Hand-over note: visit to a university field robotics group

The group drives planetary exploration rovers on volcanic grit and tests its own navigation software. It needs a four-wheeled rover prototype that students can take to a field site this season, and then two a year for partner groups.

**Use**
- Carries 5 kg of instruments on top. Their base has four M4 screws, 60 by 100 mm apart.
- Drives at 0.1 m/s on loose grit and on slopes of 15 degrees in any direction. It turns on the spot, and also moves sideways without turning.
- All four wheels keep carrying load when one stands 150 mm above the others. At least 180 mm stays free under the body.
- A wheel may be knocked against a rock with 250 N at the tread.
- Runs 3 hours at an average of 120 W.
- A stereo pair of cameras, 300 mm apart as the group's software expects, and a range camera look from at least 0.7 m up, from level to 40 degrees down.
- The group compares treads, so whatever grips the ground must be changed in the field with hand tools.

**Handling and safety**
- 30 kg without instruments; two people carry it.
- With wheels straight it fits 700 mm wide, 850 mm long and 1000 mm high, for doors and the van.
- Someone beside it can stop it by hand. It then stays put on the slope, also without power, and does not start again by itself.

**Environment**
- Outdoors, with abrasive dust and drizzle.

**Who builds it**
- A small precision machine shop. It has no moulds or dies for this job, and one fitter assembles each rover.

## Design

**What the ground asks for**

I size for 40 kg, the rover with its instruments. That is 392 N, or 98 N per wheel on the level. Three cases govern:
- a 15 degree climb on grit
- 250 N sideways at a tread
- half the weight on one wheel with its suspension at the stop

**Decisions**

1. **Every wheel steers.** Fixed wheels would have to skid round. With a 560 mm wheelbase and a 470 mm track, sideways friction acts on a 280 mm lever, while the drive has only 235 mm. With equal friction both ways the rover would turn only with its wheels spinning. Steered wheels need atan(280/235) = 50 degrees for a spot turn and 90 degrees for driving sideways. I give them 90 each way, with a hard stop at 95.

2. **Rockers take the rocks and springs take the jolts.** On springs alone, one wheel 150 mm up would ask 38 mm of every corner and shift 64 N of its 98 N at 1.7 N/mm. Instead, each side is a rocker on a cross shaft, and a differential makes the two turn against each other. The raised side pitches asin(150/560) = 15.5 degrees and the body half of that, so each rocker moves about 8 degrees of its 20. A differential bar across the deck would take the instruments' space. Three module 2 mitre gears fit inside the body.

3. **Parallel links keep the steering upright.** A single arm would tip the steering axis by its full 8 degree swing. Two links, 254 mm between pins and 44 mm apart, do not. They give 35 mm of wheel travel each way. A coil strut of 7.2 N/mm acts at about 0.47 of the wheel's lever: 120 N in the strut carries 56 N at the wheel. Its 33 mm stroke ends on its own buffers.

4. **The motor goes inside the wheel.** The steering axis passes through the wheel's centre, so a rock met head-on at mid-tread does not wrench the steering. That leaves the drum as the place for the drive. An aluminium drum, 200 by 120 mm with its end discs, runs on 6808 and 6807 bearings around a fixed housing, and the gearmotor lies inside that. The motor shaft carries torque only. A pneumatic tyre would leave less room for the drive and nothing to screw a tread to.

5. **The tread is 24 separate strips per wheel.** Each PA12 grouser is 5 mm high and held by two M3 screws. Twelve plug screws in each rim hold the drum while the strips are off.

6. **One leg carries each wheel.** A fork would need a second leg outside the hub and widen the rover. The single 45 by 10 mm leg sees 250 N × 224 mm plus 98 N × 74 mm = 63 N m at its top joint. Four M5 screws at 9 kN keep that joint shut to 72 N m. Above it, the steering shaft's bearings sit only about 16 mm apart, so the lower one takes about 4 kN (250 N × 264 mm / 15.5 mm). Needle bearings with a static rating of 12 kN fit there.

7. **The cross shaft is hollow.** The cables of two corners run through its 15 mm bore, so no cable hangs between body and rocker plates. A side knock at a front wheel acts 392 mm below it and 280 mm ahead of it: 98 and 70 N m, at right angles. With 11 N m from half the weight, the shaft bends under about 130 N m. At the keyway of the 25 mm shaft that gives about 120 MPa, hence 7075. Stop arms on the shafts meet rubber-sleeved rods and take 196 N × 280 mm, about 55 N m.

8. **The body is a six-sided frame of slotted profile.** The pointed ends leave room for the steered wheels when these rise over a rock. A welded frame would need a jig and straightening for two a year. Sawn profile needs only drilling, and nuts in its slots take handles and side plates. Tinted acrylic panes show the fuses and boards.

9. **The head tilts and does not pan.** The rover turns on the spot, so a pan axis would add a motor for little. Tilt runs from 10 degrees up to 45 down. The bar carries the cameras 300 mm apart.

**Torque needed and available**

| Axis | Needed | Rated / peak |
|---|---|---|
| Wheel, 15 degrees, rolling resistance taken as 0.2 | (102 + 76 N) × 0.105 m / 4 = 4.7 N m | 6 / 12 N m |
| Steering, double wheel load, friction 0.8 | 0.8 × 196 N × 0.12 m / 4 = 4.7 N m | 5 / 8 N m |
| Tilt, 2 kg at 100 mm | 2 N m | 5 / 10 N m |

At 12 N m the wheel hub's keyway sees about 190 MPa (12 N m at 4.5 mm, on 9.5 by 1.5 mm), so the hub is 7075.

**Power, stopping and cables**

- Two 25.2 V, 8 Ah packs hold 403 Wh.
- The stop button opens a relay that cuts the motor and brake supplies. Spring-applied brakes then close on all four wheels. Only a new start command pulls the relay in.
- Each corner has its own driver board, so one eight-core cable serves it. The drive's lead stands in an arch over the crank and follows the steering without a slip ring.

**Making two a year**

- *Turned:* drums, discs, housings, shafts and pins. The drive housing's two bearing seats are cut in one chucking.
- *Milled:* legs, cranks, steering housings, stop arms and tilt cheeks. Most are plates worked from one or two sides, with edge holes drilled in a jig.
- *Cut flat:* rocker plates, link cheeks, floor, deck, lid and panels. Of the metal sheets, only the battery trays and straps, the power panel, the antenna brackets and the tilt cover are bent.
- *Sawn:* frame, box, mast and camera bar, from 20 and 30 mm profile.
- *Printed in nylon powder:* 96 grousers, board covers and camera shades. Their curved or hollow forms need no mould this way.
- *Cut acrylic:* windows and hood; the hood is bent hot.
- *Bought:* gearmotors, bearings, seals, struts, gears, batteries, cameras and electronics.

**Assembly and service**

1. Build floor, posts and lower rails; add power panel, batteries and side windows. Panes, panels and hood go in with their rubber strips already on.
2. Build the differential on the bench, shim its gears, and lower it in. Close the body with the deck, which already carries the mast.
3. Fit top box, lid and head.
4. Build each side on the bench with links, struts, steering and wheels. Plug in the leads, then fit the board covers.
5. Slide each side onto its keyed shaft and secure it with a circlip.
6. Run the harness, test the stop circuit, fit the end windows last.

A leg with its wheel comes off by four screws once its lead is unplugged and freed from its clip on the steering unit. A battery comes out through a front window.

**Check against the brief**

- Mass 30 kg: **missed**. The estimate is about 34 kg, to be weighed. Four steered, sprung corners are the price of the terrain. Two people lift about 17 kg each, and the steering clutches and thicker legs named below add to this. Does the group accept it? If not, the metal parts must be lightened, since all cameras and electronics together weigh only about 2.3 kg.
- Size: met. 635 mm wide over the cables, 770 long, 879 high at the worst tilt.
- Speed: met on firm ground, 1.05 rad/s × 105 mm = 0.11 m/s. On loose grit, slip is to be measured: above 9% it brings the rover under 0.1 m/s, and the gearing must change.
- 15 degree slopes: to be tested. Average torque suffices, but the lower wheels may need slightly more than their rated 6 N m. Their motors' heating at that torque is to be worked out. Grip is unproven.
- Spot turn and sideways travel: the steering range suffices. The torque isn't shown: 4.7 of the rated 5 N m rests on an assumed friction, so it must be measured in grit before the clutch is sized. How the drive lead's arch lies beside the links at 90 degrees is to be tested.
- One wheel 150 mm up: met by rocker travel.
- Ground clearance: met, 242 mm at rest and 207 mm with the springs fully compressed.
- 250 N knock: **missed** away from the steering axis. Head-on at the tread's edge it turns the steering with 250 N × 60 mm = 15 N m, above the gearmotor's 12 N m peak; sideways at the tread's foremost point it is 250 N × 105 mm = 26 N m. Between gearmotor and steering shaft, a slipping clutch must let go below 12 N m. The motor is limited to 8 N m, since 10 could slip the clutch itself. That still covers full drive at the tread's edge, 12 N m / 105 mm × 60 mm = 6.9 N m. The clutch's type and size are to be worked out, with the taller and heavier knuckle round it, and the steering must be homed after a slip. In line with the axis the leg joint sees 63 of its 72 N m, and 71 with double wheel load. A torque wrench scatters preload by more than either margin, and 9 kN on 33 mm² under each head presses the crank with 273 MPa, about its yield. A thicker leg and wider head seats must be worked out. The crank is to be load-tested, at its row of sunk screws and at the four M4 that hold it to the shaft.
- 3 hours at 120 W: met with new packs on nominal capacity, 403 / 120 = 3.4 h. Missed at 80% capacity, with 2.7 h: the packs must be larger, or be replaced below 360 Wh. Cold and ageing are to be tested.
- Cameras: met. 300 mm apart, lenses at least 760 mm up, 45 degrees down.
- Instruments: the screw pattern is met. The 2 mm lid's stiffness under 5 kg on rough ground is to be tested.
- Tread change: met with a hex key, but a full set means 48 screws a wheel and fresh thread lock.
- Stop and hold: provided, to be tested. The steering motors have no brake.
- Dust and drizzle: to be tested. Wheel and steering bearings have seals. The cross shaft's 6805 and the head's 688 are listed without, and must be ordered sealed. Bare edges would leave gaps of 0.3 to 1.3 mm round the body panes, the box's side and fan panels and the hood. These are therefore cut to leave 1.5 mm, which a 2 mm strip of cellular rubber fills with 2 - 1.5 = 0.5 mm of squeeze. Under the hood's sloping foot a 4 mm strip fills 2 to 3.8 mm. The side windows' strips are open for 48 mm where the axle tube is lowered in; the 75 mm side plate covers that.
- Top box cooling: to be tested with those gaps closed. Its four slots open only about 330 mm², against 2000 mm² at the fans. The airflow is to be calculated, and slots added if it falls short.
- One fitter: not shown. A complete side is to be weighed, and a stand provided if it is too heavy to line up alone.

**Not yet ready for rocks**

The model that follows still lacks the steering clutches. They hold up its release, and so do the leg joint and the group's answer on the mass. Use this season stays open until these changes and the deliveries are scheduled.

design.py (build123d, millimetres) builds the pieces and their assembly, and ends with product, the parts list, where each made piece names the folder of its shop programs. Its other words: bodies: what moves as one, the first standing still; joins: how the copies of a body hold; joints: a tree, each at 0 in the pose drawn; stops: copies that meet at the end of a range; loops: pins that close a linkage; couples: gears, screws, belts and cables; rolls: how it runs on the floor; springs: their two ends; cables: drawn only; order: each copy with the way it comes from, and how far; show: about six seconds of the product at work; along: threaded on before the wire is fixed; yearly: how many are made in a year; spec: the ratings, loads, sizes and flows of such a product; drives: what moves each axis; tools: tool points with their payload. Part 1 of 5:

FILE: design.py
"""Four-wheel planetary rover testbed: steered drum wheels on sprung parallel links, geared rockers, stereo mast."""
from collections import defaultdict, namedtuple
from functools import cache
from math import acos, asin, atan2, cos, degrees, hypot, radians, sin, sqrt, tan

from build123d import *

# x runs across to the right, y forward to the mast, z up.

# Fasteners and fits
PITCH = {3: 0.5, 4: 0.7, 5: 0.8}
CLEARANCE = {3: 3.4, 4: 4.5, 5: 5.5}
COUNTERBORE = {4: 7.5, 5: 10}
SLIP, TIGHT, LEAD = 0.04, 0.02, 0.4  # play of a pilot, interference of a press fit, lead-in chamfer
BEARINGS = {"6808": (40, 52, 7), "6807": (35, 47, 7), "6805": (25, 37, 7), "688": (8, 16, 5)}
BEARING_W = 7
# Retaining rings on shafts: groove diameter and width, outside, thickness. Circlips DIN 471 to 25, snap rings SW without lugs above
RINGS = {15: (14.3, 1.1, 19, 1), 25: (23.9, 1.3, 30, 1.2), 40: (38.5, 1.6, 43.1, 1.5), 42: (40.5, 1.6, 45.1, 1.5)}

# Wheel: sizes along the axle run outward from the middle of the drum
DRUM_R, WHEEL_HALF, DRUM_WALL, BAND_WALL, BAND_HALF = 100, 60, 2, 3.2, 21
WEB, RIM_LENGTH, RIM_WALL = 1.5, 11, 3.5
GROUSERS, GROUSER_L, GROUSER_W, GROUSER_T = 12, 58, 19, 5
ROW_IN, ROW_OUT, ROW_STEP = 17, 52, 180 / GROUSERS
AXLE_Z = DRUM_R + GROUSER_T
HUB_D, HUB_H, HUB_PILOT, HUB_PCD, HUB_SEAT, HUB_SINK = 45, 20, 20, 32, 6, 5.5
WHEEL_SEAL = (45, 52, 4)
INNER_BEARING_AT, OUTER_BEARING_AT = -53, 46
RETAINER_D, RETAINER_PCD, RETAINER_T = 68, 60, 2
BOSS_D, DRIVE_BORE, DRIVE_FACE, LEG_PCD = 50, 33, 44, 40
LEG_IN, LEG_T, LEG_W, CAP_T, GROOVE_W, GROOVE_DEPTH = -79, 10, 45, 4, 8, 6
LEAD_HOLE_Z, LEAD_BUSH, SWITCH_BUSH = 3.5, (4, 5.5, 4.5), (2, 3, 3)  # cable bushes: bore, outside, length
LEG_OUT, DRIVE_END = LEG_IN + LEG_T, OUTER_BEARING_AT + BEARING_W
GROOVE_TOP, LEG_CLIP_Z, DRAIN_D = 198, 218, 2.5

# Gearmotors: 32 mm planetary gearhead, four M3 on a 26 circle, 8 mm shaft with a DIN 6885 key
GEAR_D, GEAR_PCD, GEAR_PILOT, GEAR_SHAFT, GEAR_SHAFT_L, GEAR_KEY = 32, 26, 16, 8, 22, 3
DRIVE_MOTOR, STEER_MOTOR = (50, 25, 43, 29), (46, 22, 30, 7)  # gearhead length, motor diameter and length, length of encoder and brake
GEAR_KEY_TO, GEAR_KEY_L, RUN_OUT_D, RUN_OUT_W = GEAR_SHAFT / 2 + 1.4, 14, 11.5, 3

# Steering: heights above the ground
CRANK_Z, CRANK_T, CRANK_LIP, CRANK_CORNER, REBATE = 223, 10, 0.5, 12, 1
# Four M5 of class 10.9, tightened to 9 kN each, keep the leg's joint shut up to 72 N m; the leg is drilled clear above their threads
LEG_SCREWS, LEG_SCREW_HEAD, LEG_SCREW_CLEAR = (-17, -7, 7, 17), (9, 5), 5
FLANGE_Z, FLANGE_D, FLANGE_T, FLANGE_PCD, FLANGE_PILOT = CRANK_Z + CRANK_T, 40, 5, 27, 14
NECK_Z, NECK_D, BLOCK_Z, HOUSING_TOP = FLANGE_Z + FLANGE_T + 0.5, 40, 255, 276
STEER_SEAL, NEEDLE_CUP, NEEDLE_RACE, COMBINED, COMBINED_INNER_W = (20, 26, 4), (20, 26, 12), (17, 20, 16), (15, 28, 18), 20
JOURNAL_Z = FLANGE_Z + FLANGE_T + NEEDLE_RACE[2]
COMBINED_Z = JOURNAL_Z + (COMBINED_INNER_W - COMBINED[2]) / 2
STOP_R, STOP_PIN, STEER_RANGE, STEER_STOP, DOWEL_X, SWITCH_LEAD_Z = 16.8, 3, 90, 95, 20, 269
KNUCKLE_W, KNUCKLE_L, KNUCKLE_BASE_T, KNUCKLE_SIDE_T, KNUCKLE_H, KNUCKLE_SKIN = 50, 44, 4, 8, 74, 3
KNUCKLE_Z = HOUSING_TOP + KNUCKLE_BASE_T
KNUCKLE_SCREW_X, KNUCKLE_SCREW_Y, BACK_SCREW_Y = (KNUCKLE_W - KNUCKLE_SIDE_T) / 2, 16, 18
DRIVER_W, DRIVER_L, BOARD_T, DRIVER_HOLES = 32, 70, 1.6, [(x, y) for x in (-12, 12) for y in (-30, 14)]
BUS_PLUG, STEER_PLUG, DRIVE_PLUG, HOME_PLUG = (8.5, DRIVER_L / 2), (-7.4, DRIVER_L / 2), (0, -DRIVER_L / 2), (9.5, -21)
BOARD_GAP, COVER_GAP, COVER_W, COVER_WALL, COVER_BOTTOM, COVER_TOP, COVER_LIP, COVER_NOTCH = 3, 12, 36, 1.2, 278, 369, 3.5, (18, 12.5)
BUS_CLIP_AT, LEAD_CLIP_Z, CLIP_ARM, CLIP_W, CLIP_T, CLIP_GAP = (14, 16), 271, 9, 7, 1, 6
PILLAR_FLATS, PILLAR_THREAD, PLUG_LIFT = 5, 6, 3
BOARD_Y = -KNUCKLE_L / 2 - KNUCKLE_SKIN - BOARD_GAP - BOARD_T
SLEEVE_D, SLEEVE_Z, SLEEVE_RISE, ARCH_R = 8, LEAD_CLIP_Z - CLIP_W / 2, CLIP_W + 1, 30
SLEEVE_X, SLEEVE_Y = KNUCKLE_W / 2 + COVER_GAP + CLIP_T + SLEEVE_D / 2, BOARD_Y - PLUG_LIFT
SLEEVE_R = hypot(SLEEVE_X, SLEEVE_Y) / 2

# Parallel links and struts
HALF_TRACK, LINK_L, LINK_RISE, LINK_RANGE, LINK_GAP, INNER_PIN_Y, OUTER_PIN_Z = 235, 254, 5, 8, 44, 27, 300
HALF_BASE = INNER_PIN_Y + LINK_L * cos(radians(LINK_RISE))
INNER_PIN_Z = OUTER_PIN_Z - LINK_L * sin(radians(LINK_RISE))
TUBE_D, TUBE_WALL, LINK_BLOCK_W, LINK_BLOCK_H, BLOCK_FROM, BLOCK_TO, PLUG_L = 22, 2, 52.5, 25, 28, 42, 20
CROSS_PIN, CROSS_PIN_AT, CHEEK_T, CHEEK_R, CHEEK_SCREW_Y, PIN_D = 8, 54, 3, 9, 7, 8
LINK_BOLT_AT, PIN_COLLAR_D, PIN_COLLAR_L = 47, 14, 4
FITTED_D, FITTED_L, FITTED_THREAD = 5, 6, 8  # shoulder and thread of the cheeks' screws
LINK_BUSH, PINION_BUSH = (8, 10, 15, 3, 1), (16, 20, 24, 10, 2)  # bore, outside, flange, length under it, its thickness
BUS_D, TIES_AT, TIE_W, TIE_T, LEG_TIE_Z = 5, (95, 180), 3.6, 1, 165
STRUT_X, STRUT_Z, STRUT_D, STRUT_BODY, STRUT_ROD, EYE_D, EYE_W = 20, 416, 15, 135, 6, 13, 8
SPRING_D, SPRING_WIRE, SPRING_SEAT = 12, 2, 17

# Rockers and differential: x from the middle of the body
PIVOT_Z, ROCKER_RANGE, ROCKER_W, ROCKER_TOP, ROCKER_BOTTOM, ROCKER_T, ROCKER_GAP = 392, 20, 90, 31, -129, 6, 61
SPACER_DROP, LOW_SPACER_DROP, AXLE_SEAT, COLLAR_D, COLLAR_L, COLLAR_NOSE, COLLAR_PCD, COLLAR_RECESS = 37, 122, 2, 42, 14, 2, 34, 0.5
COLLAR_PILOT, COLLAR_DOWEL, SLIDE = 1.5, (4, 10), 0.06  # the hub's depth in its plate, its dowels, its play on shaft and key
SHAFT_D, SHAFT_BORE, SHAFT_FROM, SHAFT_TO = 25, 15, 20, 297
KEY, KEY_H, KEY_DEPTH = 8, 5, 3.1  # low keys DIN 6885-3 for the hollow shaft
KEY_TO, MITRE_KEY_TO, PLATE_OUT = SHAFT_D / 2 + 2, SHAFT_D / 2 + 3.3, ROCKER_GAP / 2 + ROCKER_T  # the gear is sold with the keyway of DIN 6885-1
KEYS = [(48, 45), (HALF_TRACK - PLATE_OUT - 5, 20), (HALF_TRACK + PLATE_OUT + 5, 20)]  # middle and length
MODULE, TEETH, FACE_WIDTH, MOUNTING, GEAR_SET_SCREW = 2, 30, 12, 46, 39  # mitre gears
ARM_T, ARM_W, ARM_L, ARM_HUB_D, ARM_HUB_L, SHIM_T, BUFFER_R, BUFFER_D = 10, 14, 70, 35, 25, 1, 62, 14
AXLE_BEARING_AT = MOUNTING + ARM_HUB_L + SHIM_T
AXLE_TUBE_FROM, AXLE_SPIGOT, AXLE_SHOULDER = MOUNTING + ARM_T + 1, 42, 44
BULKHEAD_X, BULKHEAD_T, BULKHEAD_HALF, BULKHEAD_SCREW = AXLE_TUBE_FROM + 3.5, 8, 65, 45
PINION_PLATE_T, PINION_PLATE_H, PINION_SCREW, PINION_SHAFT, BULKHEAD_FRONT = 30, 44, (8, 14), PINION_BUSH[0], 80
PINION_PLATE_Y, POT_HOLES, POT_GAP, SHAFT_BUSH = MOUNTING + PINION_BUSH[4] + 0.2, 19, 12, (11, SHAFT_BORE, 8)
AXLE_TUBE_D, AXLE_FLANGE_D, AXLE_FLANGE_T, AXLE_PCD = 43, 62, 5, 53
AXLE_TUBE_END = HALF_TRACK - PLATE_OUT - COLLAR_L - COLLAR_NOSE
SIDE_PLATE_W, SIDE_PLATE_T, SIDE_SCREW = 75, 5, 32

# Body: six-sided frame of 20 x 20 profile, slot 6
PROFILE, BODY_HALF, FRAME_Z, FRAME_H, FLOOR_T, DECK_T, PANE_T = 20, 145, 250, 185, 2.5, 5, 3
EDGE_GAP, HOOD_GAP = 1.5, 2  # round panes and panels, and under the hood's foot; rubber strips sold 2 and 4 thick fill them
SLOTS = {20: (3, 2, 6, 4, 4.2), 30: (4, 2.5, 8.2, 6, 6.8)}  # half opening, lip, half room, half core, core hole
NOSE_Y, POST_FACE = BODY_HALF * (1 + tan(radians(30))), PROFILE * tan(radians(30))
SIDE_RAIL, END_RAIL = 2 * (BODY_HALF - POST_FACE), BODY_HALF / cos(radians(30)) - 2 * POST_FACE
FRAME_TOP, BAY_H = FRAME_Z + FRAME_H, FRAME_H - 2 * PROFILE
DECK_TOP = FRAME_TOP + DECK_T
BRACKET_L, BRACKET_H, BRACKET_T, RAIL_SCREW, PANE_SCREW = 24, 23, 14, 17, 9
HANDLE_L, HANDLE_OUT, HANDLE_T, HANDLE_OPENING, HANDLE_EDGE, HANDLE_SCREW, HANDLE_SINK = 95, 40, 14, (78, 32), 2, 42.5, 5
HANDLES_Y = (-85.5, 85.5)  # a pair before and a pair behind the centre of mass
BATTERY, BATTERY_AT, STRAP_W, STRAP_FOOT, SHEET_T = (52, 150, 94), (97, 25), 25, 22, 1.5
STRAP_SCREW, PAD_T, UNIT_FLANGE, CLINCH_HOLE = BATTERY[1] / 2 + SHEET_T + STRAP_FOOT - 8, 2.5, 2.5, 5.4
PANEL_W, PANEL_H, PANEL_FOOT, PANEL_SHELF, PANEL_Y, PANEL_FEET = 216, 96, 38, 66, -140, [(x, 28) for x in (-85, 85)]
PANEL_GROMMETS, CHARGE_FUSES, FUSE_HOLDER, FUSE_SCREW = [(x, 76) for x in (-88, 88)], [(x, 40) for x in (-84, 84)], (28, 11, 10), 18
CHARGE_SOCKETS = [(x, -165) for x in (-40, 40)]  # in the floor, facing down
FULL_VOLTS = 29.4  # seven lithium cells, charged
POWER_L, POWER_W, POWER_Y, POWER_HOLES, STANDOFF = 180, 60, -106, [(x, y) for x in (-85, 0, 85) for y in (-25, 25)], (4.2, 8)
BUS_PITCH, BUS_ROW, PACK_PLUG, SWITCH_PLUG, STOP_PLUG, LOGIC_PLUG, CAN_PLUG = 16, 16, (70, -22), (48, -24), (33, -25), (20.5, -24), (-50, -23)
STOP_BUTTON_AT, SWITCH_AT, CABLE_WINDOW = (0, -170), (38, -166), (0, -108, 70, 30)

# Top box and hood
BOX_REAR, BOX_L, BASE_T, BASE_FRONT, BOX_TOP, LID_T, BOX_SHEET = -BODY_HALF, 170, 4, 125, 550, 2, 2
BOX_Z, BOX_FRONT = DECK_TOP + BASE_T, BOX_REAR + BOX_L
BOX_POST, CROSS_RAIL, BOX_RAIL = BOX_TOP - PROFILE - BOX_Z, 2 * (BODY_HALF - PROFILE), BOX_L - 2 * PROFILE
FAN_BAY, BASE_SCREWS = BOX_POST - 2 * PROFILE, [(s * x, y) for s in (-1, 1) for x, y in ((102, -106), (119, -8))]
KEEPER_SCREW, KEEPER_W, KEEPER_DROP, KEEPER_T = 9, 11, 14, 3
CUBE_WALL, CUBE_PLUG_L, LID_SCREW_X, LID_LAP, GASKET_W, GASKET_T, SEAL_WASHER_T = 2.4, 3, 80, 8, 5, 1, 2
LID_Z = BOX_TOP + GASKET_T
LID_TOP = LID_Z + LID_T
PAYLOAD_AT, PAYLOAD_HOLES = (88, -60), (60, 100)  # four closed M4 nuts in the lid
FAN, FAN_T, FAN_HOLES, FAN_X, GROMMET_X, GROMMET_HOLE, VENTS, VENT_PITCH = 40, 10, 32, 51, 98, 18, 4, 7.5
FILTER_T, VENT_MAT = 3, (40, 36)
HOOD = [(BOX_FRONT + EDGE_GAP, BOX_TOP), (150, BOX_TOP), (177, 535), (123, BOX_Z)]
HOOD_BLOCK, HOOD_BLOCK_L, HOOD_CROSS = 12, 24, 17
# Slit cable seals: the hole that each sits in, and diameter and place of its leads
LID_SEAL = (GROMMET_HOLE, {"receiver": (3, 4, 0), "rear camera": (2.5, 0, -4), "tilt motor": (3, -4, 0), "home switch": (2, 0, 4)})
HOOD_SEAL = (26, {"left": (6, -6.5, 0), "right": (6, 6.5, 0), "range": (4.5, 0, 6.5), "range supply": (3, 0, -6.5)})
ANTENNA_SEAL = (GROMMET_HOLE, {"antenna": (4, 0, 0)})
WINDOW_LEADS = {"converter": (5, 24, 0), "computer": (4.5, -10, -4), "tilt bus": (BUS_D, -24, 0), "potentiometer": (2.5, -17, 7)}
ANTENNA_X, ANTENNA_OUT, ANTENNA_D, ANTENNA_L, SOCKET_H, ANTENNA_BRACKET_W, ANTENNA_BRACKET_T, ANTENNA_SCREW = 106, 20, 12, 262, 30, 34, 3, 10
REAR_CAMERA, REAR_CAMERA_SCREW = (32, 28, 50), 22
UNITS = {"Computer": ((150, 100, 42), (-25, -35), 0), "Converter": ((80, 44, 22), (89, -42), 90),
         "Radio": ((100, 60, 72), (55, 87), 0), "Inertial unit": ((40, 40, 22), (-36, 98), 0)}  # size, place, turn
TILT_BOARD_AT, RECEIVER_AT, PATCH_AT = (-84, 72), (18, -82), (-104, -85)
RECEIVER_SCREW, PATCH_SCREW = 25, 10

# Mast and head: head sizes run from the tilt axis
MAST_Y, MAST_TOP, MAST_TIE_Z, GUSSET, GUSSET_WALL, GUSSET_HOLE = 190, 710, 598, 30, 4.5, 18
PLATFORM_T, TILT_Z, TILT_HALF, TILT_W, TILT_CHEEK_T, TILT_SCREW, TILT_COVER_SCREW, COVER_T = 5, 737, 62, 40, 8, 12, -7, 1
TILT, TILT_RANGE = 20, (-30, 25)
TILT_STOP_R, TILT_STOP_PIN, TILT_OVERRUN = 15, (4, 16), 5
TILT_HOME, TILT_GROMMET_AT, TILT_GROMMET_HOLE, SWITCH_L = (8.5, 7), (-44, -10), 14, 33
BAR, BAR_L, BAR_Z, HEAD_BRACKET_X, HEAD_BRACKET_W, HEAD_BRACKET_T, HEAD_FOOT_T, HEAD_SCREWS = 30, 386, 46, 64, 24, 10, 5, (17, 29)
BAR_TOP, STEREO_HALF, FOOT_T, CAMERA_SCREW = BAR_Z + BAR / 2, 150, 8, 13
CAMERA, CAMERA_Y, SHADE_W, SHADE_REAR, SHADE_FRONT, SHADE_T, SHADE_SCREWS = (44, 52, 32), -2, 56, -66, 26, 10, (-18, 12)
RANGE_PLATE, RANGE_CAMERA, RANGE_Y, RANGE_SCREW, RANGE_FIX = (85, 78, 6), (64, 74, 62), -22, (22, -45), 25
SHADE_LUG, RANGE_SOCKETS = (14, 10, 14), [(-12, 36), (0, 20)]

ON_BASE = (Align.CENTER, Align.CENTER, Align.MIN)
X, Y, Z = Vector(1, 0, 0), Vector(0, 1, 0), Vector(0, 0, 1)
FLIP = Rot(180, 0, 0)


# ---------------------------------------------------------------- places, sections and holes

def facing(origin, normal, x=None):
    """A place whose z points along the normal."""
    return Plane(Vector(origin), x_dir=x, z_dir=normal).location


def over(points, z=0):
    return [Pos(x, y, z) for x, y in points]


def under(points, z=0):
    return [Pos(x, y, z) * FLIP for x, y in points]


def ring(pcd, count, start=0):
    return [(pcd / 2 * cos(radians(start + 360 * k / count)), pcd / 2 * sin(radians(start + 360 * k / count))) for k in range(count)]


def corners(x, y):
    return [(a * x, b * y) for a in (-1, 1) for b in (-1, 1)]


def radial(r, angle, z):
    """A place on a cylinder about z, looking outward."""
    return Rot(0, 0, angle) * Pos(r, 0, z) * Rot(0, 90, 0)


def turned(*points):
    """Half section of a round piece, from (diameter, z) or (diameter, z, chamfer)."""
    spots, outline = [Vector(p[0] / 2, 0, p[1]) for p in points], []
    for k, (spot, p) in enumerate(zip(spots, points)):
        beside = (spots[k - 1], spots[(k + 1) % len(spots)])
        outline += [spot + (other - spot).normalized() * p[2] for other in beside] if len(p) > 2 else [spot]
    return Face(Wire.make_polygon(outline))


def sleeve(bore, outside, length, edge=0.2):
    return turned((bore, 0, edge), (outside, 0, edge), (outside, length, edge), (bore, length, edge))


def ring_groove(shaft, z, d=None):
    """Points of the groove for a retaining ring, from z upward."""
    floor, width = RINGS[shaft][:2]
    return [(d or shaft, z), (floor, z), (floor, z + width), (d or shaft, z + width)]


Drilling = namedtuple("Drilling", "d depth thread blind fit flat sink counter run_out", defaults=(0, False, False, False, 0, None, 0))


def plain(d, depth):
    return Drilling(d, depth)


def clear(m, depth):
    return Drilling(CLEARANCE[m], depth)


def sunk(m, depth):
    return Drilling(CLEARANCE[m], depth, sink=2.24 * m)  # ISO 10642 head


def counterbored(m, depth, head):
    return Drilling(CLEARANCE[m], depth, counter=(COUNTERBORE[m], head))


def tapped(m, depth, blind=True):
    return Drilling(m, depth, thread=m, blind=blind)


def reamed(d, depth, blind=False):
    return Drilling(d, depth, blind=blind, fit=True, sink=d + 0.6)


def keyed_bore(length):
    """The blind bore for a gearmotor's shaft; its slotted keyway of that length runs out into a groove."""
    return reamed(GEAR_SHAFT, length + RUN_OUT_W + 1, True)._replace(run_out=length)


def seat(d, depth, blind=True):
    """A bored seat with a flat floor."""
    return Drilling(d, depth, blind=blind, fit=True, flat=True, sink=d + 2 * LEAD)


def lead_in(d):
    """The chamfer at the far end of a seat that is bored through."""
    return Drilling(d, 0, sink=d + 2 * LEAD)


def pilot_drill(hole):
    """Diameter and depth of the drill that goes before the tap or reamer."""
    if hole.thread:
        return hole.d - PITCH[hole.thread], hole.depth + 3 * PITCH[hole.thread]
    return (round(hole.d - 0.2, 1), hole.depth + 1) if hole.fit else (hole.d, hole.depth)


@cache
def cutter(hole):
    mouth = [(hole.d, 0.3)]
    if hole.sink:
        mouth = [(hole.sink, 0.3), (hole.sink, 0), (hole.d, (hole.d - hole.sink) / 2)]
    if not hole.depth:
        return Solid.revolve(turned((0, 0.3), *mouth, (0, -LEAD)), 360, Axis.Z)
    if hole.counter:
        mouth = [(hole.counter[0], 0.3), (hole.counter[0], -hole.counter[1]), (hole.d, -hole.counter[1])]
    if hole.run_out:
        near, far = -hole.run_out, -hole.run_out - RUN_OUT_W
        mouth += [(hole.d, near), (RUN_OUT_D, near), (RUN_OUT_D, far), (hole.d, far)]
    end = [(0, -hole.depth)]
    if hole.blind and not hole.flat:
        d, depth = pilot_drill(hole)
        end = [(d, -hole.depth), (d, -depth)] * (d < hole.d) + [(0, -depth - 0.3 * d)]
    return Solid.revolve(turned((0, 0.3), *mouth, (hole.d, -hole.depth), *end), 360, Axis.Z)


def drill(hole, places):
    """Holes in the piece that is being built; each place looks out of its face."""
    with Locations(*places):
        add(cutter(hole), mode=Mode.SUBTRACT)


def keyway(width, reach, z0, z1):
    """A broached or slotted keyway (DIN 6885) of a bore on the z axis, out to y = reach."""
    with Locations((0, reach / 2, z0)):
        Box(width, abs(reach), z1 - z0, align=ON_BASE, mode=Mode.SUBTRACT)


def notch(width, start, end, z0, z1):
    """One straight cut of an end mill, open toward +z."""
    with BuildSketch(Plane.XY.offset(z0)) as cut:
        SlotCenterPoint((Vector(start) + Vector(end)) / 2, end, width)
    extrude(cut.sketch, z1 - z0, mode=Mode.SUBTRACT)


def fold(line, thickness, radius, width):
    """Sheet bent along a middle line in the xy plane, with that inside radius."""
    middle = Wire.make_polygon([(x, y, 0) for x, y in line], close=False)
    bends = [v for v in middle.vertices() if any(hypot(v.X - x, v.Y - y) < 1e-6 for x, y in line[1:-1])]
    middle = middle.fillet_2d(radius + thickness / 2, bends)
    across = Plane(middle @ 0, x_dir=Z, z_dir=middle % 0)
    sweep(across * Face.make_rect(width, thickness), middle)


def profile(size):
    """Section of slotted profile: 20 with slot 6, 30 with slot 8."""
    mouth, lip, room, core, bore = SLOTS[size]
    top = size / 2
    half = [(mouth, top + 1), (mouth, top - lip), (room, top - lip), (room, room + size / 20), (core - size / 20, core)]
    with BuildSketch() as section:
        RectangleRounded(size, size, size / 20)
        with PolarLocations(0, 4):
            Polygon(*half[::-1], *[(-x, y) for x, y in half], align=None, mode=Mode.SUBTRACT)
        Circle(bore / 2, mode=Mode.SUBTRACT)
    return section.sketch


# ---------------------------------------------------------------- wheel

def wheel_holes(r, z, first=0, step=1):
    return [radial(r, ROW_STEP * k, z) for k in range(first, 2 * GROUSERS, step)]


def make_drum():
    end, outside, bore, band = WHEEL_HALF - WEB, 2 * DRUM_R, 2 * (DRUM_R - DRUM_WALL), 2 * (DRUM_R - BAND_WALL)
    with BuildPart() as drum:
        revolve(turned((bore, -end, LEAD), (outside, -end), (outside, end), (bore, end, LEAD), (bore, BAND_HALF + 2),
                       (band, BAND_HALF), (band, -BAND_HALF), (bore, -BAND_HALF - 2)))
        drill(tapped(3, BAND_WALL + 0.5, False), wheel_holes(DRUM_R, ROW_IN) + wheel_holes(DRUM_R, -ROW_IN))
        drill(clear(3, DRUM_WALL + 0.5), wheel_holes(DRUM_R, ROW_OUT) + wheel_holes(DRUM_R, -ROW_OUT))
    return drum.part


def grouser_outline(hand):
    """The strip, unrolled, as (way round the drum, way along it); its outer corner is cut flush with the wheel."""
    middle = (ROW_IN + ROW_OUT) / 2
    along = Vector(hand * radians(ROW_STEP) * (DRUM_R + GROUSER_T / 2), ROW_OUT - ROW_IN).normalized()
    across = Vector(-along.Y, along.X) * hand
    spot = lambda a, b: Vector(0, middle) + along * (a * GROUSER_L / 2) + across * (b * GROUSER_W / 2)
    tip = spot(1, 1)
    cut = [tip - way * ((tip.Y - WHEEL_HALF) / way.Y) for way in (across, along)]
    return [(p.X, p.Y) for p in (spot(-1, -1), spot(1, -1), *cut, spot(-1, 1))]


def grouser_holes(hand):
    return [radial(DRUM_R + GROUSER_T, side * hand * ROW_STEP / 2, z) for side, z in ((-1, ROW_IN), (1, ROW_OUT))]


def make_grouser(hand):
    flat, mean = grouser_outline(hand), DRUM_R + GROUSER_T / 2
    tread = Solid.make_cylinder(DRUM_R, 2 * WHEEL_HALF).rotate(Axis.Z, 180).faces().filter_by(GeomType.CYLINDER)[0]
    wrapped = [Edge.make_spline([(0, DRUM_R * sin((s0 + (s1 - s0) * k / 4) / mean), z0 + (z1 - z0) * k / 4) for k in range(5)])
               for (s0, z0), (s1, z1) in zip(flat, flat[1:] + flat[:1])]
    sole = Compound([Solid.extrude(Face(Wire(wrapped)), X * 2 * DRUM_R)]).intersect(tread)[0]
    with BuildPart() as grouser:
        thicken(sole, GROUSER_T, normal_override=X)
        drill(sunk(3, GROUSER_T + 0.5), grouser_holes(hand))
    return grouser.part


def make_left_grouser():
    return make_grouser(1)


def make_right_grouser():
    return make_grouser(-1)


RIM_D = 2 * (DRUM_R - DRUM_WALL) - 0.1
RIM_BORE, RIM_TOP = 2 * (DRUM_R - DRUM_WALL - RIM_WALL), WEB + RIM_LENGTH
RIM = [(2 * DRUM_R, 0, 0.3), (2 * DRUM_R, WEB), (RIM_D, WEB), (RIM_D, RIM_TOP, 0.6), (RIM_BORE, RIM_TOP), (RIM_BORE, WEB)]
OUTER_BOSS_D = BEARINGS["6807"][1] + 9


def make_inner_disc():
    """Carries the locating bearing and its seal; the rim takes the drum's outer rows of screws."""
    bore, shoulder = BEARINGS["6808"][1] - TIGHT, WHEEL_HALF + INNER_BEARING_AT
    top = shoulder + BEARING_W
    with BuildPart() as disc:
        revolve(turned((WHEEL_SEAL[1], 0, LEAD), *RIM, (RETAINER_D, WEB), (RETAINER_D, top), (bore, top, LEAD), (bore, shoulder),
                       (bore - 4, shoulder), (bore - 4, WHEEL_SEAL[2]), (WHEEL_SEAL[1], WHEEL_SEAL[2])))
        drill(tapped(3, RIM_WALL + 0.5, False), wheel_holes(RIM_D / 2, WHEEL_HALF - ROW_OUT))
        drill(tapped(3, 7), over(ring(RETAINER_PCD, 4, 45), top))
    return disc.part


def make_outer_disc():
    """Carries the floating bearing and the hub."""
    bore, shoulder, top = BEARINGS["6807"][1] - TIGHT, WHEEL_HALF - DRIVE_END, WHEEL_HALF - OUTER_BEARING_AT + 0.5
    with BuildPart() as disc:
        revolve(turned((HUB_PILOT, 0, LEAD), *RIM, (OUTER_BOSS_D, WEB), (OUTER_BOSS_D, top), (bore, top, LEAD), (bore, shoulder),
                       (bore - 3, shoulder), (bore - 3, HUB_SEAT), (HUB_PILOT, HUB_SEAT)))
        drill(tapped(3, RIM_WALL + 0.5, False), wheel_holes(RIM_D / 2, WHEEL_HALF - ROW_OUT))
        drill(tapped(4, HUB_SEAT, False), under(ring(HUB_PCD, 6)))
    return disc.part


def make_wheel_hub():
    keyed = DRIVE_FACE + GEAR_SHAFT_L - WHEEL_HALF
    with BuildPart() as hub:
        revolve(turned((0, -HUB_SEAT), (HUB_PILOT - SLIP, -HUB_SEAT, LEAD), (HUB_PILOT - SLIP, 0), (HUB_D, 0), (HUB_D, HUB_H, 1), (0, HUB_H)))
        drill(keyed_bore(HUB_SEAT + keyed), under([(0, 0)], -HUB_SEAT))
        keyway(GEAR_KEY, GEAR_KEY_TO, -HUB_SEAT, keyed + RUN_OUT_W / 2)
        drill(Drilling(4, 2, blind=True), over([(0, 0)], HUB_H))
        drill(counterbored(4, HUB_H, HUB_SINK), over(ring(HUB_PCD, 6), HUB_H))
    return hub.part


def make_bearing_retainer():
    with BuildPart() as retainer:
        with BuildSketch():
            Circle(RETAINER_D / 2 + 1)
            Circle(BEARINGS["6808"][1] / 2 - 1.5, mode=Mode.SUBTRACT)
        extrude(amount=RETAINER_T)
        drill(clear(3, RETAINER_T), over(ring(RETAINER_PCD, 4, 45), RETAINER_T))
    return retainer.part


def make_drive_housing():
    """The standing axle: the gearmotor lies inside it and the wheel runs on it. Hard anodised for the seal's lip."""
    big, small = BEARINGS["6808"][0], BEARINGS["6807"][0] - SLIP / 2
    clip, collar, step = INNER_BEARING_AT + BEARING_W, -WHEEL_HALF - 0.5, OUTER_BEARING_AT - 0.5
    with BuildPart() as housing:
        revolve(turned((DRIVE_BORE, LEG_OUT, LEAD), (BOSS_D, LEG_OUT), (BOSS_D, collar), (WHEEL_SEAL[0], collar),
                       (WHEEL_SEAL[0], INNER_BEARING_AT - 3.5), (big + 3, INNER_BEARING_AT - 2), (big + 3, INNER_BEARING_AT), (big, INNER_BEARING_AT),
                       *ring_groove(big, clip), (big, clip + 6, 0.6), (big - 2, clip + 6), (big - 2, step), (small, step), (small, DRIVE_END, LEAD),
                       (GEAR_PILOT, DRIVE_END), (GEAR_PILOT, DRIVE_FACE), (DRIVE_BORE, DRIVE_FACE)))
        drill(sunk(3, DRIVE_END - DRIVE_FACE), over(ring(GEAR_PCD, 4), DRIVE_END))
        drill(tapped(3, 7), under(ring(LEG_PCD, 4, 45), LEG_OUT))
    return housing.part


def make_leg_cap():
    """Its spigot centres leg and drive housing; the motor's lead is laid into the upper notch with its plug on, and the lower one drains the housing."""
    spigot, length = DRIVE_BORE - SLIP, LEG_T + 3
    with BuildPart() as cap:
        revolve(turned((0, -CAP_T), (BOSS_D, -CAP_T, 0.8), (BOSS_D, 0), (spigot, 0), (spigot, length, LEAD), (26, length, LEAD), (26, -1), (0, -1)))
        drill(plain(LEAD_BUSH[1], 5), [radial(spigot / 2, 180, LEAD_HOLE_Z)])
        for s in (-1, 1):
            notch(LEAD_BUSH[0], (s * spigot / 2, 0), (s * (spigot / 2 - 5), 0), LEAD_HOLE_Z, length)
        drill(sunk(3, CAP_T), under(ring(LEG_PCD, 4, 45), -CAP_T))
    return cap.part


def make_leg():
    """Lies along -x from the axle; the cable groove is in its inboard face."""
    height = CRANK_Z + REBATE - AXLE_Z
    screws = lambda depth: [facing((depth - height, y, LEG_T / 2), -X) for y in LEG_SCREWS]
    with BuildPart() as leg:
        with BuildSketch() as side:
            Circle(BOSS_D / 2)
            Rectangle(height, LEG_W, align=(Align.MAX, Align.CENTER))
            fillet([v for v in side.vertices() if -BOSS_D / 2 < v.X < -1], 20)
        extrude(amount=LEG_T)
        with BuildSketch():
            with Locations(((AXLE_Z - GROOVE_TOP) / 2, 0)):
                SlotOverall(GROOVE_TOP - AXLE_Z, GROOVE_W)
        extrude(amount=GROOVE_DEPTH, mode=Mode.SUBTRACT)
        drill(seat(DRIVE_BORE, LEG_T, False), under([(0, 0)]))
        drill(clear(3, LEG_T), under(ring(LEG_PCD, 4, 45)))
        drill(clear(5, LEG_SCREW_CLEAR)._replace(blind=True), screws(0))
        drill(tapped(5, 12.5), screws(LEG_SCREW_CLEAR))
        drill(tapped(3, LEG_T, False), under([(AXLE_Z - LEG_CLIP_Z, 0)]))
        drill(plain(DRAIN_D, (BOSS_D - DRIVE_BORE) / 2 + 0.3), [radial(BOSS_D / 2, 0, LEG_T / 2)])
    return leg.part


# ---------------------------------------------------------------- steering

def make_crank():
    with BuildPart() as crank:
        with BuildSketch() as outline:
            with Locations((LEG_W / 2, 0)):
                Rectangle(LEG_W / 2 - LEG_IN + CRANK_LIP, LEG_W, align=(Align.MAX, Align.CENTER))
            chamfer(outline.vertices().group_by(Axis.X)[-1], CRANK_CORNER)
        extrude(amount=CRANK_T)
        with Locations((LEG_OUT, 0, 0)):
            Box(LEG_T + CRANK_LIP, LEG_W, REBATE, align=(Align.MAX, Align.CENTER, Align.MIN), mode=Mode.SUBTRACT)
        drill(seat(FLANGE_PILOT, 4), over([(0, 0)], CRANK_T))
        drill(reamed(STOP_PIN + 0.05, 5, True), over([(0, -STOP_R), (0, STOP_R)], CRANK_T))  # the stop pin clocks it, left or right
        drill(counterbored(4, CRANK_T, 4.5), under(ring(FLANGE_PCD, 4, 45)))
        drill(Drilling(CLEARANCE[5], CRANK_T, counter=LEG_SCREW_HEAD), over([(LEG_IN + LEG_T / 2, y) for y in LEG_SCREWS], CRANK_T))
    return crank.part


def make_steering_shaft():
    journal, land = COMBINED[0], NEEDLE_RACE[0] + TIGHT / 2
    shoulder, clip = JOURNAL_Z - FLANGE_Z, JOURNAL_Z + COMBINED_INNER_W - FLANGE_Z
    top, keyed = clip + 3, KNUCKLE_Z - GEAR_SHAFT_L - FLANGE_Z
    with BuildPart() as shaft:
        revolve(turned((0, -3), (FLANGE_PILOT - SLIP, -3, LEAD), (FLANGE_PILOT - SLIP, 0), (FLANGE_D, 0, 0.3), (FLANGE_D, FLANGE_T, 0.3), (land, FLANGE_T, 0.3),
                       (land, shoulder, 0.2), (journal, shoulder), *ring_groove(journal, clip), (journal, top, LEAD), (0, top)))
        drill(keyed_bore(top - keyed), over([(0, 0)], top))
        keyway(GEAR_KEY, GEAR_KEY_TO, keyed - RUN_OUT_W / 2, top)
        drill(tapped(4, FLANGE_T, False), under(ring(FLANGE_PCD, 4, 45)))
        drill(reamed(STOP_PIN - TIGHT, FLANGE_T), over([(0, STOP_R)], FLANGE_T))
        drill(plain(4.1, FLANGE_T), over([(0, -STOP_R)], FLANGE_T))
    return shaft.part


KNUCKLE_SCREWS, KNUCKLE_DOWELS = corners(KNUCKLE_SCREW_X, KNUCKLE_SCREW_Y), [(-DOWEL_X, 0), (DOWEL_X, 0)]


def make_steering_housing():
    """The combined bearing goes in from above, the needle cup and its seal from below. The stop pin runs in the groove underneath; the home switch's lead drops into an open notch."""
    neck, top, shoulder = BLOCK_Z - NECK_Z, HOUSING_TOP - NECK_Z, COMBINED_Z - NECK_Z
    with BuildPart() as housing:
        Cylinder(NECK_D / 2, neck, align=ON_BASE)
        with BuildSketch(Plane.XY.offset(neck)):
            RectangleRounded(KNUCKLE_W, KNUCKLE_L, 1)
        extrude(amount=top - neck)
        with BuildSketch():
            SlotArc(Edge.make_circle(STOP_R, start_angle=90 - STEER_STOP, end_angle=90 + STEER_STOP), STOP_PIN + 0.5)
        extrude(amount=3, mode=Mode.SUBTRACT)
        drill(seat(COMBINED[1], top - shoulder), over([(0, 0)], top))
        drill(seat(NEEDLE_CUP[1] - TIGHT, shoulder, False)._replace(sink=0), over([(0, 0)], shoulder))
        drill(lead_in(NEEDLE_CUP[1] - TIGHT), under([(0, 0)]))
        drill(clear(4, top - neck), over(KNUCKLE_SCREWS, top))
        drill(reamed(3 - TIGHT, 7, True), over(KNUCKLE_DOWELS, top))
        drill(plain(3.2, top), over([(0, -STOP_R)], top))
        drill(plain(SWITCH_BUSH[1], KNUCKLE_L / 2 - STOP_R)._replace(blind=True), [facing((0, -KNUCKLE_L / 2, SWITCH_LEAD_Z - NECK_Z), -Y)])
        notch(SWITCH_BUSH[0], (0, -KNUCKLE_L / 2), (0, -STOP_R), SWITCH_LEAD_Z - NECK_Z, top)
        drill(tapped(3, 7), [facing((s * KNUCKLE_W / 2, CLIP_ARM, LEAD_CLIP_Z - NECK_Z), X * s) for s in (-1, 1)])  # for the lead's clip, left or right
    return housing.part


def make_clamp_ring():
    with BuildPart() as clamp:
        revolve(sleeve(24, COMBINED[1] - 0.2, HOUSING_TOP - COMBINED_Z - COMBINED[2] - 0.1))
    return clamp.part


def make_knuckle_base():
    with BuildPart() as base:
        with BuildSketch():
            RectangleRounded(KNUCKLE_W, KNUCKLE_L, 1)
        extrude(amount=KNUCKLE_BASE_T)
        drill(seat(GEAR_PILOT, KNUCKLE_BASE_T, False), over([(0, 0)], KNUCKLE_BASE_T))
        drill(clear(4, KNUCKLE_BASE_T), over(KNUCKLE_SCREWS, KNUCKLE_BASE_T))
        drill(reamed(3.05, KNUCKLE_BASE_T), under(KNUCKLE_DOWELS))
        drill(sunk(3, KNUCKLE_BASE_T), under(ring(GEAR_PCD, 4, 45)))
    return base.part


def make_knuckle_side():
    """Stands on its edge y = 0, with the board's side toward -x; carries both link pins."""
    pins = [(0, OUTER_PIN_Z - KNUCKLE_Z + k * LINK_GAP) for k in (0, 1)]
    with BuildPart() as side:
        with BuildSketch():
            Rectangle(KNUCKLE_L, KNUCKLE_H, align=(Align.CENTER, Align.MIN))
            with Locations((2, OUTER_PIN_Z - KNUCKLE_Z + LINK_GAP / 2)):
                RectangleRounded(26, 24, 5, mode=Mode.SUBTRACT)
        extrude(amount=KNUCKLE_SIDE_T / 2, both=True)
        drill(tapped(5, KNUCKLE_SIDE_T, False), over(pins, KNUCKLE_SIDE_T / 2))
        drill(tapped(4, 11), [facing((s * KNUCKLE_SCREW_Y, 0, 0), -Y) for s in (-1, 1)])
        drill(tapped(3, 6), [facing((s * KNUCKLE_SCREW_Y, KNUCKLE_H, 0), Y) for s in (-1, 1)]
              + [facing((-KNUCKLE_L / 2, KNUCKLE_H / 2 + s * BACK_SCREW_Y, 0), -X) for s in (-1, 1)])
    return side.part


def make_knuckle_top():
    with BuildPart() as top:
        with BuildSketch():
            RectangleRounded(KNUCKLE_W, KNUCKLE_L, 1.5)
        extrude(amount=KNUCKLE_SKIN)
        drill(plain(STEER_MOTOR[1] + 1, KNUCKLE_SKIN), over([(0, 0)], KNUCKLE_SKIN))
        drill(tapped(3, KNUCKLE_SKIN, False), over([(BUS_CLIP_AT[0] - CLIP_ARM, BUS_CLIP_AT[1])], KNUCKLE_SKIN))
        drill(clear(3, KNUCKLE_SKIN), over(KNUCKLE_SCREWS, KNUCKLE_SKIN))
    return top.part


def make_knuckle_back():
    with BuildPart() as back:
        with BuildSketch():
            RectangleRounded(KNUCKLE_W, KNUCKLE_H, 1.5)
        extrude(amount=KNUCKLE_SKIN)
        drill(clear(3, KNUCKLE_SKIN), over(corners(KNUCKLE_SCREW_X, BACK_SCREW_Y), KNUCKLE_SKIN))
        drill(plain(STANDOFF[0], KNUCKLE_SKIN), over(DRIVER_HOLES, KNUCKLE_SKIN))
    return back.part


def make_board_cover():
    """A box over the board, its face on y = 0, with a roof over the plugs and the motor; the leads leave by the notch in its floor, which also drains it."""
    bottom, top = (z - KNUCKLE_Z - KNUCKLE_H / 2 for z in (COVER_BOTTOM, COVER_TOP))
    back = COVER_WALL + COVER_GAP + BOARD_T + BOARD_GAP - 0.2
    roof = back + KNUCKLE_SKIN + KNUCKLE_L
    with BuildPart() as cover:
        with BuildSketch(Plane.YZ):
            Polygon((0, bottom), (back, bottom), (back, top - COVER_LIP), (roof, top - COVER_LIP), (roof, top), (0, top), align=None)
        extrude(amount=COVER_W / 2, both=True)
        fillet(cover.edges().group_by(Axis.Y)[0], 1)
        with Locations((0, COVER_WALL, bottom + COVER_WALL)):
            Box(COVER_W - 2 * COVER_WALL, roof, top - bottom - 2 * COVER_WALL, align=(Align.CENTER, Align.MIN, Align.MIN), mode=Mode.SUBTRACT)
        with Locations((0, back, bottom)):
            Box(*COVER_NOTCH, COVER_WALL, align=(Align.CENTER, Align.MAX, Align.MIN), mode=Mode.SUBTRACT)
        drill(clear(3, COVER_WALL), [facing((x, 0, z), -Y) for x, z in DRIVER_HOLES])
    return cover.part


def make_driver_board():
    with BuildPart() as board:
        Box(DRIVER_W, DRIVER_L, BOARD_T, align=ON_BASE)
        drill(plain(3.2, BOARD_T), over(DRIVER_HOLES, BOARD_T))
        drill(plain(1.65, BOARD_T), over([(BUS_PLUG[0] + s * 3.9, BUS_PLUG[1] - 2.35) for s in (-1, 1)], BOARD_T))  # for the bus socket's pegs
    return board.part


# ---------------------------------------------------------------- links

CHEEK_SCREW_AT = (BLOCK_FROM + BLOCK_TO) / 2
BLOCK_SCREWS = [facing((s * LINK_BLOCK_W / 2, y, CHEEK_SCREW_AT), X * s) for s in (-1, 1) for y in (-CHEEK_SCREW_Y, CHEEK_SCREW_Y)]
EYE_FROM, EYE_TO = STRUT_X - EYE_W / 2 - 0.1, STRUT_X + EYE_W / 2 + 0.1
CLIP_GROOVE = [(PIN_D - SLIP, EYE_TO), (7, EYE_TO), (7, EYE_TO + 0.95), (PIN_D - SLIP, EYE_TO + 0.95)]  # for E-clip DIN 6799 7
AXLE_HALF = ROCKER_GAP / 2 + AXLE_SEAT


def make_link_tube():
    with BuildPart() as tube:
        with BuildSketch(Plane.XY.offset(BLOCK_TO)):
            Circle(TUBE_D / 2)
            Circle(TUBE_D / 2 - TUBE_WALL, mode=Mode.SUBTRACT)
        extrude(amount=LINK_L - 2 * BLOCK_TO)
        drill(plain(CROSS_PIN + 0.2, TUBE_D + 0.3), [radial(TUBE_D / 2, 0, z) for z in (CROSS_PIN_AT, LINK_L - CROSS_PIN_AT)])
        drill(clear(3, TUBE_D + 0.3), [radial(TUBE_D / 2, 90, LINK_BOLT_AT)])
    return tube.part


def make_link_block():
    """Its plug is bonded and pinned in the tube; the link's pin lies at the origin."""
    plug = TUBE_D - 2 * TUBE_WALL - 0.2
    with BuildPart() as block:
        with Locations((0, 0, BLOCK_FROM)):
            Box(LINK_BLOCK_W, LINK_BLOCK_H, BLOCK_TO - BLOCK_FROM, align=ON_BASE)
        with Locations((0, 0, BLOCK_TO)):
            Cylinder(plug / 2, PLUG_L, align=ON_BASE)
        drill(reamed(FITTED_D, FITTED_L - CHEEK_T + 0.5, True), BLOCK_SCREWS)
        drill(tapped(4, FITTED_L - CHEEK_T + FITTED_THREAD + 1.5), BLOCK_SCREWS)
        drill(reamed(CROSS_PIN - TIGHT, plug + 0.3)._replace(sink=0), [radial(plug / 2, 0, CROSS_PIN_AT)])
        drill(clear(3, plug + 0.3), [radial(plug / 2, 90, LINK_BOLT_AT)])
    return block.part


def make_link_cheek():
    """Two fitted screws in reamed holes place it on the block and carry its load in shear."""
    with BuildPart() as cheek:
        with BuildSketch() as side:
            Circle(CHEEK_R)
            Polygon((0, -CHEEK_R), (BLOCK_FROM, -LINK_BLOCK_H / 2), (BLOCK_TO, -LINK_BLOCK_H / 2), (BLOCK_TO, LINK_BLOCK_H / 2),
                    (BLOCK_FROM, LINK_BLOCK_H / 2), (0, CHEEK_R), align=None)
            fillet(side.vertices().group_by(Axis.X)[-1], 1.5)
        extrude(amount=CHEEK_T / 2, both=True)
        drill(reamed(LINK_BUSH[1], CHEEK_T)._replace(sink=0), over([(0, 0)], CHEEK_T / 2))
        drill(reamed(FITTED_D, CHEEK_T), over([(CHEEK_SCREW_AT, s * CHEEK_SCREW_Y) for s in (-1, 1)], CHEEK_T / 2))
    return cheek.part


TRUNNION_L = (LINK_BLOCK_W - KNUCKLE_W) / 2 + CHEEK_T + 0.2


def make_trunnion():
    """The outer link pin: a flanged sleeve that a screw clamps to the knuckle."""
    with BuildPart() as pin:
        revolve(turned((0, 0), (PIN_D - SLIP, 0, 0.2), (PIN_D - SLIP, TRUNNION_L), (12, TRUNNION_L), (12, TRUNNION_L + 1, 0.2), (0, TRUNNION_L + 1)))
        drill(plain(5.2, TRUNNION_L + 1), over([(0, 0)], TRUNNION_L + 1))
    return pin.part


def make_link_axle():
    """The inner link pin, and the spacer between the rocker plates."""
    with BuildPart() as axle:
        revolve(turned((0, -AXLE_HALF), (PIN_D - SLIP, -AXLE_HALF, 0.3), (PIN_D - SLIP, AXLE_HALF, 0.3), (0, AXLE_HALF)))
        drill(tapped(4, 9), over([(0, 0)], AXLE_HALF) + under([(0, 0)], -AXLE_HALF))
    return axle.part


def make_strut_axle():
    pin, shoulder = PIN_D - SLIP, -ROCKER_GAP / 2 + 0.5
    with BuildPart() as axle:
        revolve(turned((0, -AXLE_HALF), (pin, -AXLE_HALF, 0.3), (pin, shoulder), (10, shoulder), (10, EYE_FROM), (pin, EYE_FROM), *CLIP_GROOVE,
                       (pin, AXLE_HALF, 0.3), (0, AXLE_HALF)))
        drill(tapped(4, 9), over([(0, 0)], AXLE_HALF) + under([(0, 0)], -AXLE_HALF))
    return axle.part


def make_strut_stud():
    """Pressed through tube and plug in place of the cross pin."""
    half, pin = TUBE_D / 2, PIN_D - SLIP
    with BuildPart() as stud:
        revolve(turned((0, -half), (CROSS_PIN + TIGHT / 2, -half, LEAD), (CROSS_PIN + TIGHT / 2, half), (11, half), (11, EYE_FROM), (pin, EYE_FROM), *CLIP_GROOVE,
                       (pin, EYE_TO + 3, LEAD), (0, EYE_TO + 3)))
    return stud.part


# ---------------------------------------------------------------- rockers and differential

LINK_PINS = [(s * INNER_PIN_Y, INNER_PIN_Z + lift - PIVOT_Z) for s in (-1, 1) for lift in (0, LINK_GAP)]
SPACER_PINS = [(s * INNER_PIN_Y, z) for s in (-1, 1) for z in (-SPACER_DROP, STRUT_Z - PIVOT_Z)] + [(0, -LOW_SPACER_DROP)]
ROCKER_PINS = LINK_PINS + SPACER_PINS
BUFFER_ANGLE = radians(ROCKER_RANGE) + asin((ARM_W + BUFFER_D) / 2 / BUFFER_R)
BUFFERS = [(-BUFFER_R * cos(BUFFER_ANGLE), s * BUFFER_R * sin(BUFFER_ANGLE)) for s in (-1, 1)]
PINION_SCREWS = [(PINION_PLATE_Y + PINION_PLATE_T / 2 + y, z) for y, z in corners(*PINION_SCREW)]
PINION_DOWELS = [(PINION_PLATE_Y + PINION_PLATE_T / 2 + s * PINION_SCREW[0], 0) for s in (-1, 1)]
MITRE_CONE = MODULE * TEETH / 2 * sqrt(2)
MITRE_FRONT = (1 - FACE_WIDTH / MITRE_CONE) * (MITRE_CONE + 2 * MODULE) / sqrt(2)
SHAFT_RINGS = (MITRE_FRONT - RINGS[SHAFT_D][1] - 0.1, HALF_TRACK + PLATE_OUT + COLLAR_L + COLLAR_NOSE + 0.3)
SIDE_SCREWS = [(s * SIDE_SCREW, z - PIVOT_Z) for z in (FRAME_Z + PROFILE / 2, FRAME_TOP - PROFILE / 2) for s in (-1, 1)]


def make_rocker_plate():
    """Its face z = 0 looks toward the other plate. The hub sits in a bored pilot in its outer face; shaft and key pass clear."""
    with BuildPart() as plate:
        with BuildSketch():
            with Locations((0, (ROCKER_TOP + ROCKER_BOTTOM) / 2)):
                RectangleRounded(ROCKER_W, ROCKER_TOP - ROCKER_BOTTOM, 2)
        extrude(amount=ROCKER_T)
        drill(Drilling(COLLAR_D, COLLAR_RECESS, blind=True, flat=True), under([(0, 0)]))
        drill(seat(SHAFT_D + 0.5, ROCKER_T, False)._replace(sink=0), under([(0, 0)]))
        keyway(KEY + 2, KEY_TO + 0.5, 0, ROCKER_T)
        drill(seat(COLLAR_D, COLLAR_PILOT)._replace(sink=COLLAR_D + LEAD), over([(0, 0)], ROCKER_T))
        drill(reamed(COLLAR_DOWEL[0] + 0.05, ROCKER_T - COLLAR_PILOT), over(ring(COLLAR_PCD, 2), ROCKER_T - COLLAR_PILOT))
        drill(seat(PIN_D, AXLE_SEAT), under(ROCKER_PINS))
        drill(clear(4, ROCKER_T - AXLE_SEAT), under(ROCKER_PINS, AXLE_SEAT))
        drill(sunk(3, ROCKER_T - COLLAR_RECESS), under(ring(COLLAR_PCD, 4, 45), COLLAR_RECESS))
    return plate.part

def make_rocker_hub():
    """Its foot is centred in the plate's pilot. The key drives the hub alone, and two dowels take the torque on to the plate."""
    end, outside = COLLAR_L + COLLAR_NOSE, COLLAR_D - SLIP
    with BuildPart() as hub:
        revolve(turned((SHAFT_D, -COLLAR_PILOT, LEAD), (outside, -COLLAR_PILOT, 0.2), (outside, COLLAR_L, 1), (28.5, COLLAR_L), (28.5, end), (SHAFT_D, end, LEAD)))
        keyway(KEY + SLIDE, KEY_TO, -COLLAR_PILOT, end)
        drill(tapped(3, 7.5), under(ring(COLLAR_PCD, 4, 45), -COLLAR_PILOT))
        drill(reamed(COLLAR_DOWEL[0] - TIGHT, 6.5, True), under(ring(COLLAR_PCD, 2), -COLLAR_PILOT))
        drill(tapped(5, COLLAR_D / 2 - KEY_TO + 0.3, False), [radial(COLLAR_D / 2, 90, COLLAR_L / 2)])
    return hub.part


def make_pivot_shaft():
    """Hollow: the bus cables of two corners run through it. A circlip before the gear and one behind the rocker keep the side on the rover."""
    d, outboard = SHAFT_D - SLIP / 2, SHAFT_D - SLIDE
    with BuildPart() as shaft:
        revolve(turned((SHAFT_BORE, SHAFT_FROM), (d, SHAFT_FROM, LEAD), *ring_groove(SHAFT_D, SHAFT_RINGS[0], d), (d, AXLE_TUBE_END), (outboard, AXLE_TUBE_END + 0.5),
                       *ring_groove(SHAFT_D, SHAFT_RINGS[1], outboard), (outboard, SHAFT_TO, LEAD), (SHAFT_BORE, SHAFT_TO)))
        with BuildSketch(Plane.XZ.offset(KEY_DEPTH - SHAFT_D / 2)):
            for middle, length in KEYS:
                with Locations((0, middle)):
                    SlotOverall(length, KEY, rotation=90)
        extrude(amount=-KEY, mode=Mode.SUBTRACT)
    return shaft.part


def make_axle_tube():
    """Its spigot is held in the bulkhead between a shoulder and a snap ring, which sets the side gear's mounting distance. The stop arm's hub turns in its mouth."""
    bore, flange, shoulder = BEARINGS["6805"][1] - TIGHT, BODY_HALF + SIDE_PLATE_T, BULKHEAD_X + BULKHEAD_T
    spigot, tube, start, end = AXLE_SPIGOT - SLIP, AXLE_SHOULDER - SLIP, AXLE_TUBE_FROM, AXLE_TUBE_END
    with BuildPart() as axle:
        revolve(turned((bore + 0.3, start, LEAD), (spigot, start, LEAD), *ring_groove(AXLE_SPIGOT, BULKHEAD_X - RINGS[AXLE_SPIGOT][1], spigot),
                       (spigot, shoulder), (tube, shoulder), (tube, flange), (AXLE_FLANGE_D, flange), (AXLE_FLANGE_D, flange + AXLE_FLANGE_T, LEAD),
                       (AXLE_TUBE_D, flange + AXLE_FLANGE_T), (AXLE_TUBE_D, end, LEAD), (bore, end, LEAD), (bore, end - BEARING_W),
                       (bore - 3, end - BEARING_W), (bore - 3, AXLE_BEARING_AT + BEARING_W), (bore, AXLE_BEARING_AT + BEARING_W),
                       (bore, AXLE_BEARING_AT), (bore + 0.3, AXLE_BEARING_AT - 1)))
        drill(clear(4, AXLE_FLANGE_T), over(ring(AXLE_PCD, 4, 45), flange + AXLE_FLANGE_T))
    return axle.part


def make_axle_spacer():
    with BuildPart() as spacer:
        revolve(sleeve(SHAFT_D + 0.4, SHAFT_D + 3, AXLE_TUBE_END - AXLE_BEARING_AT - 2 * BEARING_W))
    return spacer.part


def make_side_plate():
    with BuildPart() as plate:
        with BuildSketch():
            with Locations((0, FRAME_Z + FRAME_H / 2 - PIVOT_Z)):
                RectangleRounded(SIDE_PLATE_W, FRAME_H, 2)
            with Locations((0, -80)):
                RectangleRounded(SIDE_PLATE_W - 2 * 18, 76, 6, mode=Mode.SUBTRACT)
        extrude(amount=SIDE_PLATE_T)
        drill(seat(AXLE_SHOULDER, SIDE_PLATE_T, False), over([(0, 0)], SIDE_PLATE_T))
        drill(tapped(4, SIDE_PLATE_T, False), over(ring(AXLE_PCD, 4, 45), SIDE_PLATE_T))
        drill(clear(4, SIDE_PLATE_T), over(SIDE_SCREWS, SIDE_PLATE_T))
    return plate.part


def make_bulkhead():
    """Faced on both sides: its thickness lies between the axle tube's shoulder and snap ring."""
    bottom, top = FRAME_Z - PIVOT_Z, FRAME_TOP - PIVOT_Z
    width, middle = BULKHEAD_FRONT + BULKHEAD_HALF, (BULKHEAD_FRONT - BULKHEAD_HALF) / 2
    with BuildPart() as bulkhead:
        with BuildSketch():
            with Locations((middle, (bottom + top) / 2)):
                RectangleRounded(width, FRAME_H, 2)
            with Locations((middle, -83)):
                RectangleRounded(width - 20, 86, 10, mode=Mode.SUBTRACT)
            with Locations((-42, 0)):
                RectangleRounded(24, 36, 8, mode=Mode.SUBTRACT)
        extrude(amount=BULKHEAD_T / 2, both=True)
        drill(seat(AXLE_SPIGOT, BULKHEAD_T, False), over([(0, 0)], BULKHEAD_T / 2))
        drill(clear(4, BULKHEAD_T), over(BUFFERS, BULKHEAD_T / 2))
        drill(clear(5, BULKHEAD_T), over(PINION_SCREWS, BULKHEAD_T / 2))
        drill(reamed(3.05, BULKHEAD_T), over(PINION_DOWELS, BULKHEAD_T / 2))
        drill(tapped(4, 10), [facing((s * BULKHEAD_SCREW, bottom, 0), -Y) for s in (-1, 1)] + [facing((s * (BULKHEAD_SCREW - 10), top, 0), Y) for s in (-1, 1)])
    return bulkhead.part


def make_stop_arm():
    """Its hub bears on 20 mm of the key's flank, with 80 MPa at 54 N m on the stop. One keyway serves on the right, the other on the left."""
    with BuildPart() as arm:
        with BuildSketch() as side:
            Circle(COLLAR_D / 2)
            with Locations((-ARM_L / 2, 0)):
                RectangleRounded(ARM_L, ARM_W, 3)
            fillet([v for v in side.vertices() if -COLLAR_D / 2 < v.X < -COLLAR_D / 4], 15)
        extrude(amount=ARM_T)
        Cylinder(ARM_HUB_D / 2, ARM_HUB_L, align=ON_BASE)
        drill(seat(SHAFT_D, ARM_HUB_L, False), over([(0, 0)], ARM_HUB_L))
        for s in (-1, 1):
            keyway(KEY, s * KEY_TO, 0, ARM_HUB_L)
            drill(tapped(5, COLLAR_D / 2 - KEY_TO + 0.3, False), [radial(COLLAR_D / 2, s * 90, ARM_T / 2)])
    return arm.part


def make_stop_rod():
    with BuildPart() as rod:
        Cylinder(PIN_D / 2, 2 * BULKHEAD_X)
        drill(tapped(4, 9), over([(0, 0)], BULKHEAD_X) + under([(0, 0)], -BULKHEAD_X))
    return rod.part
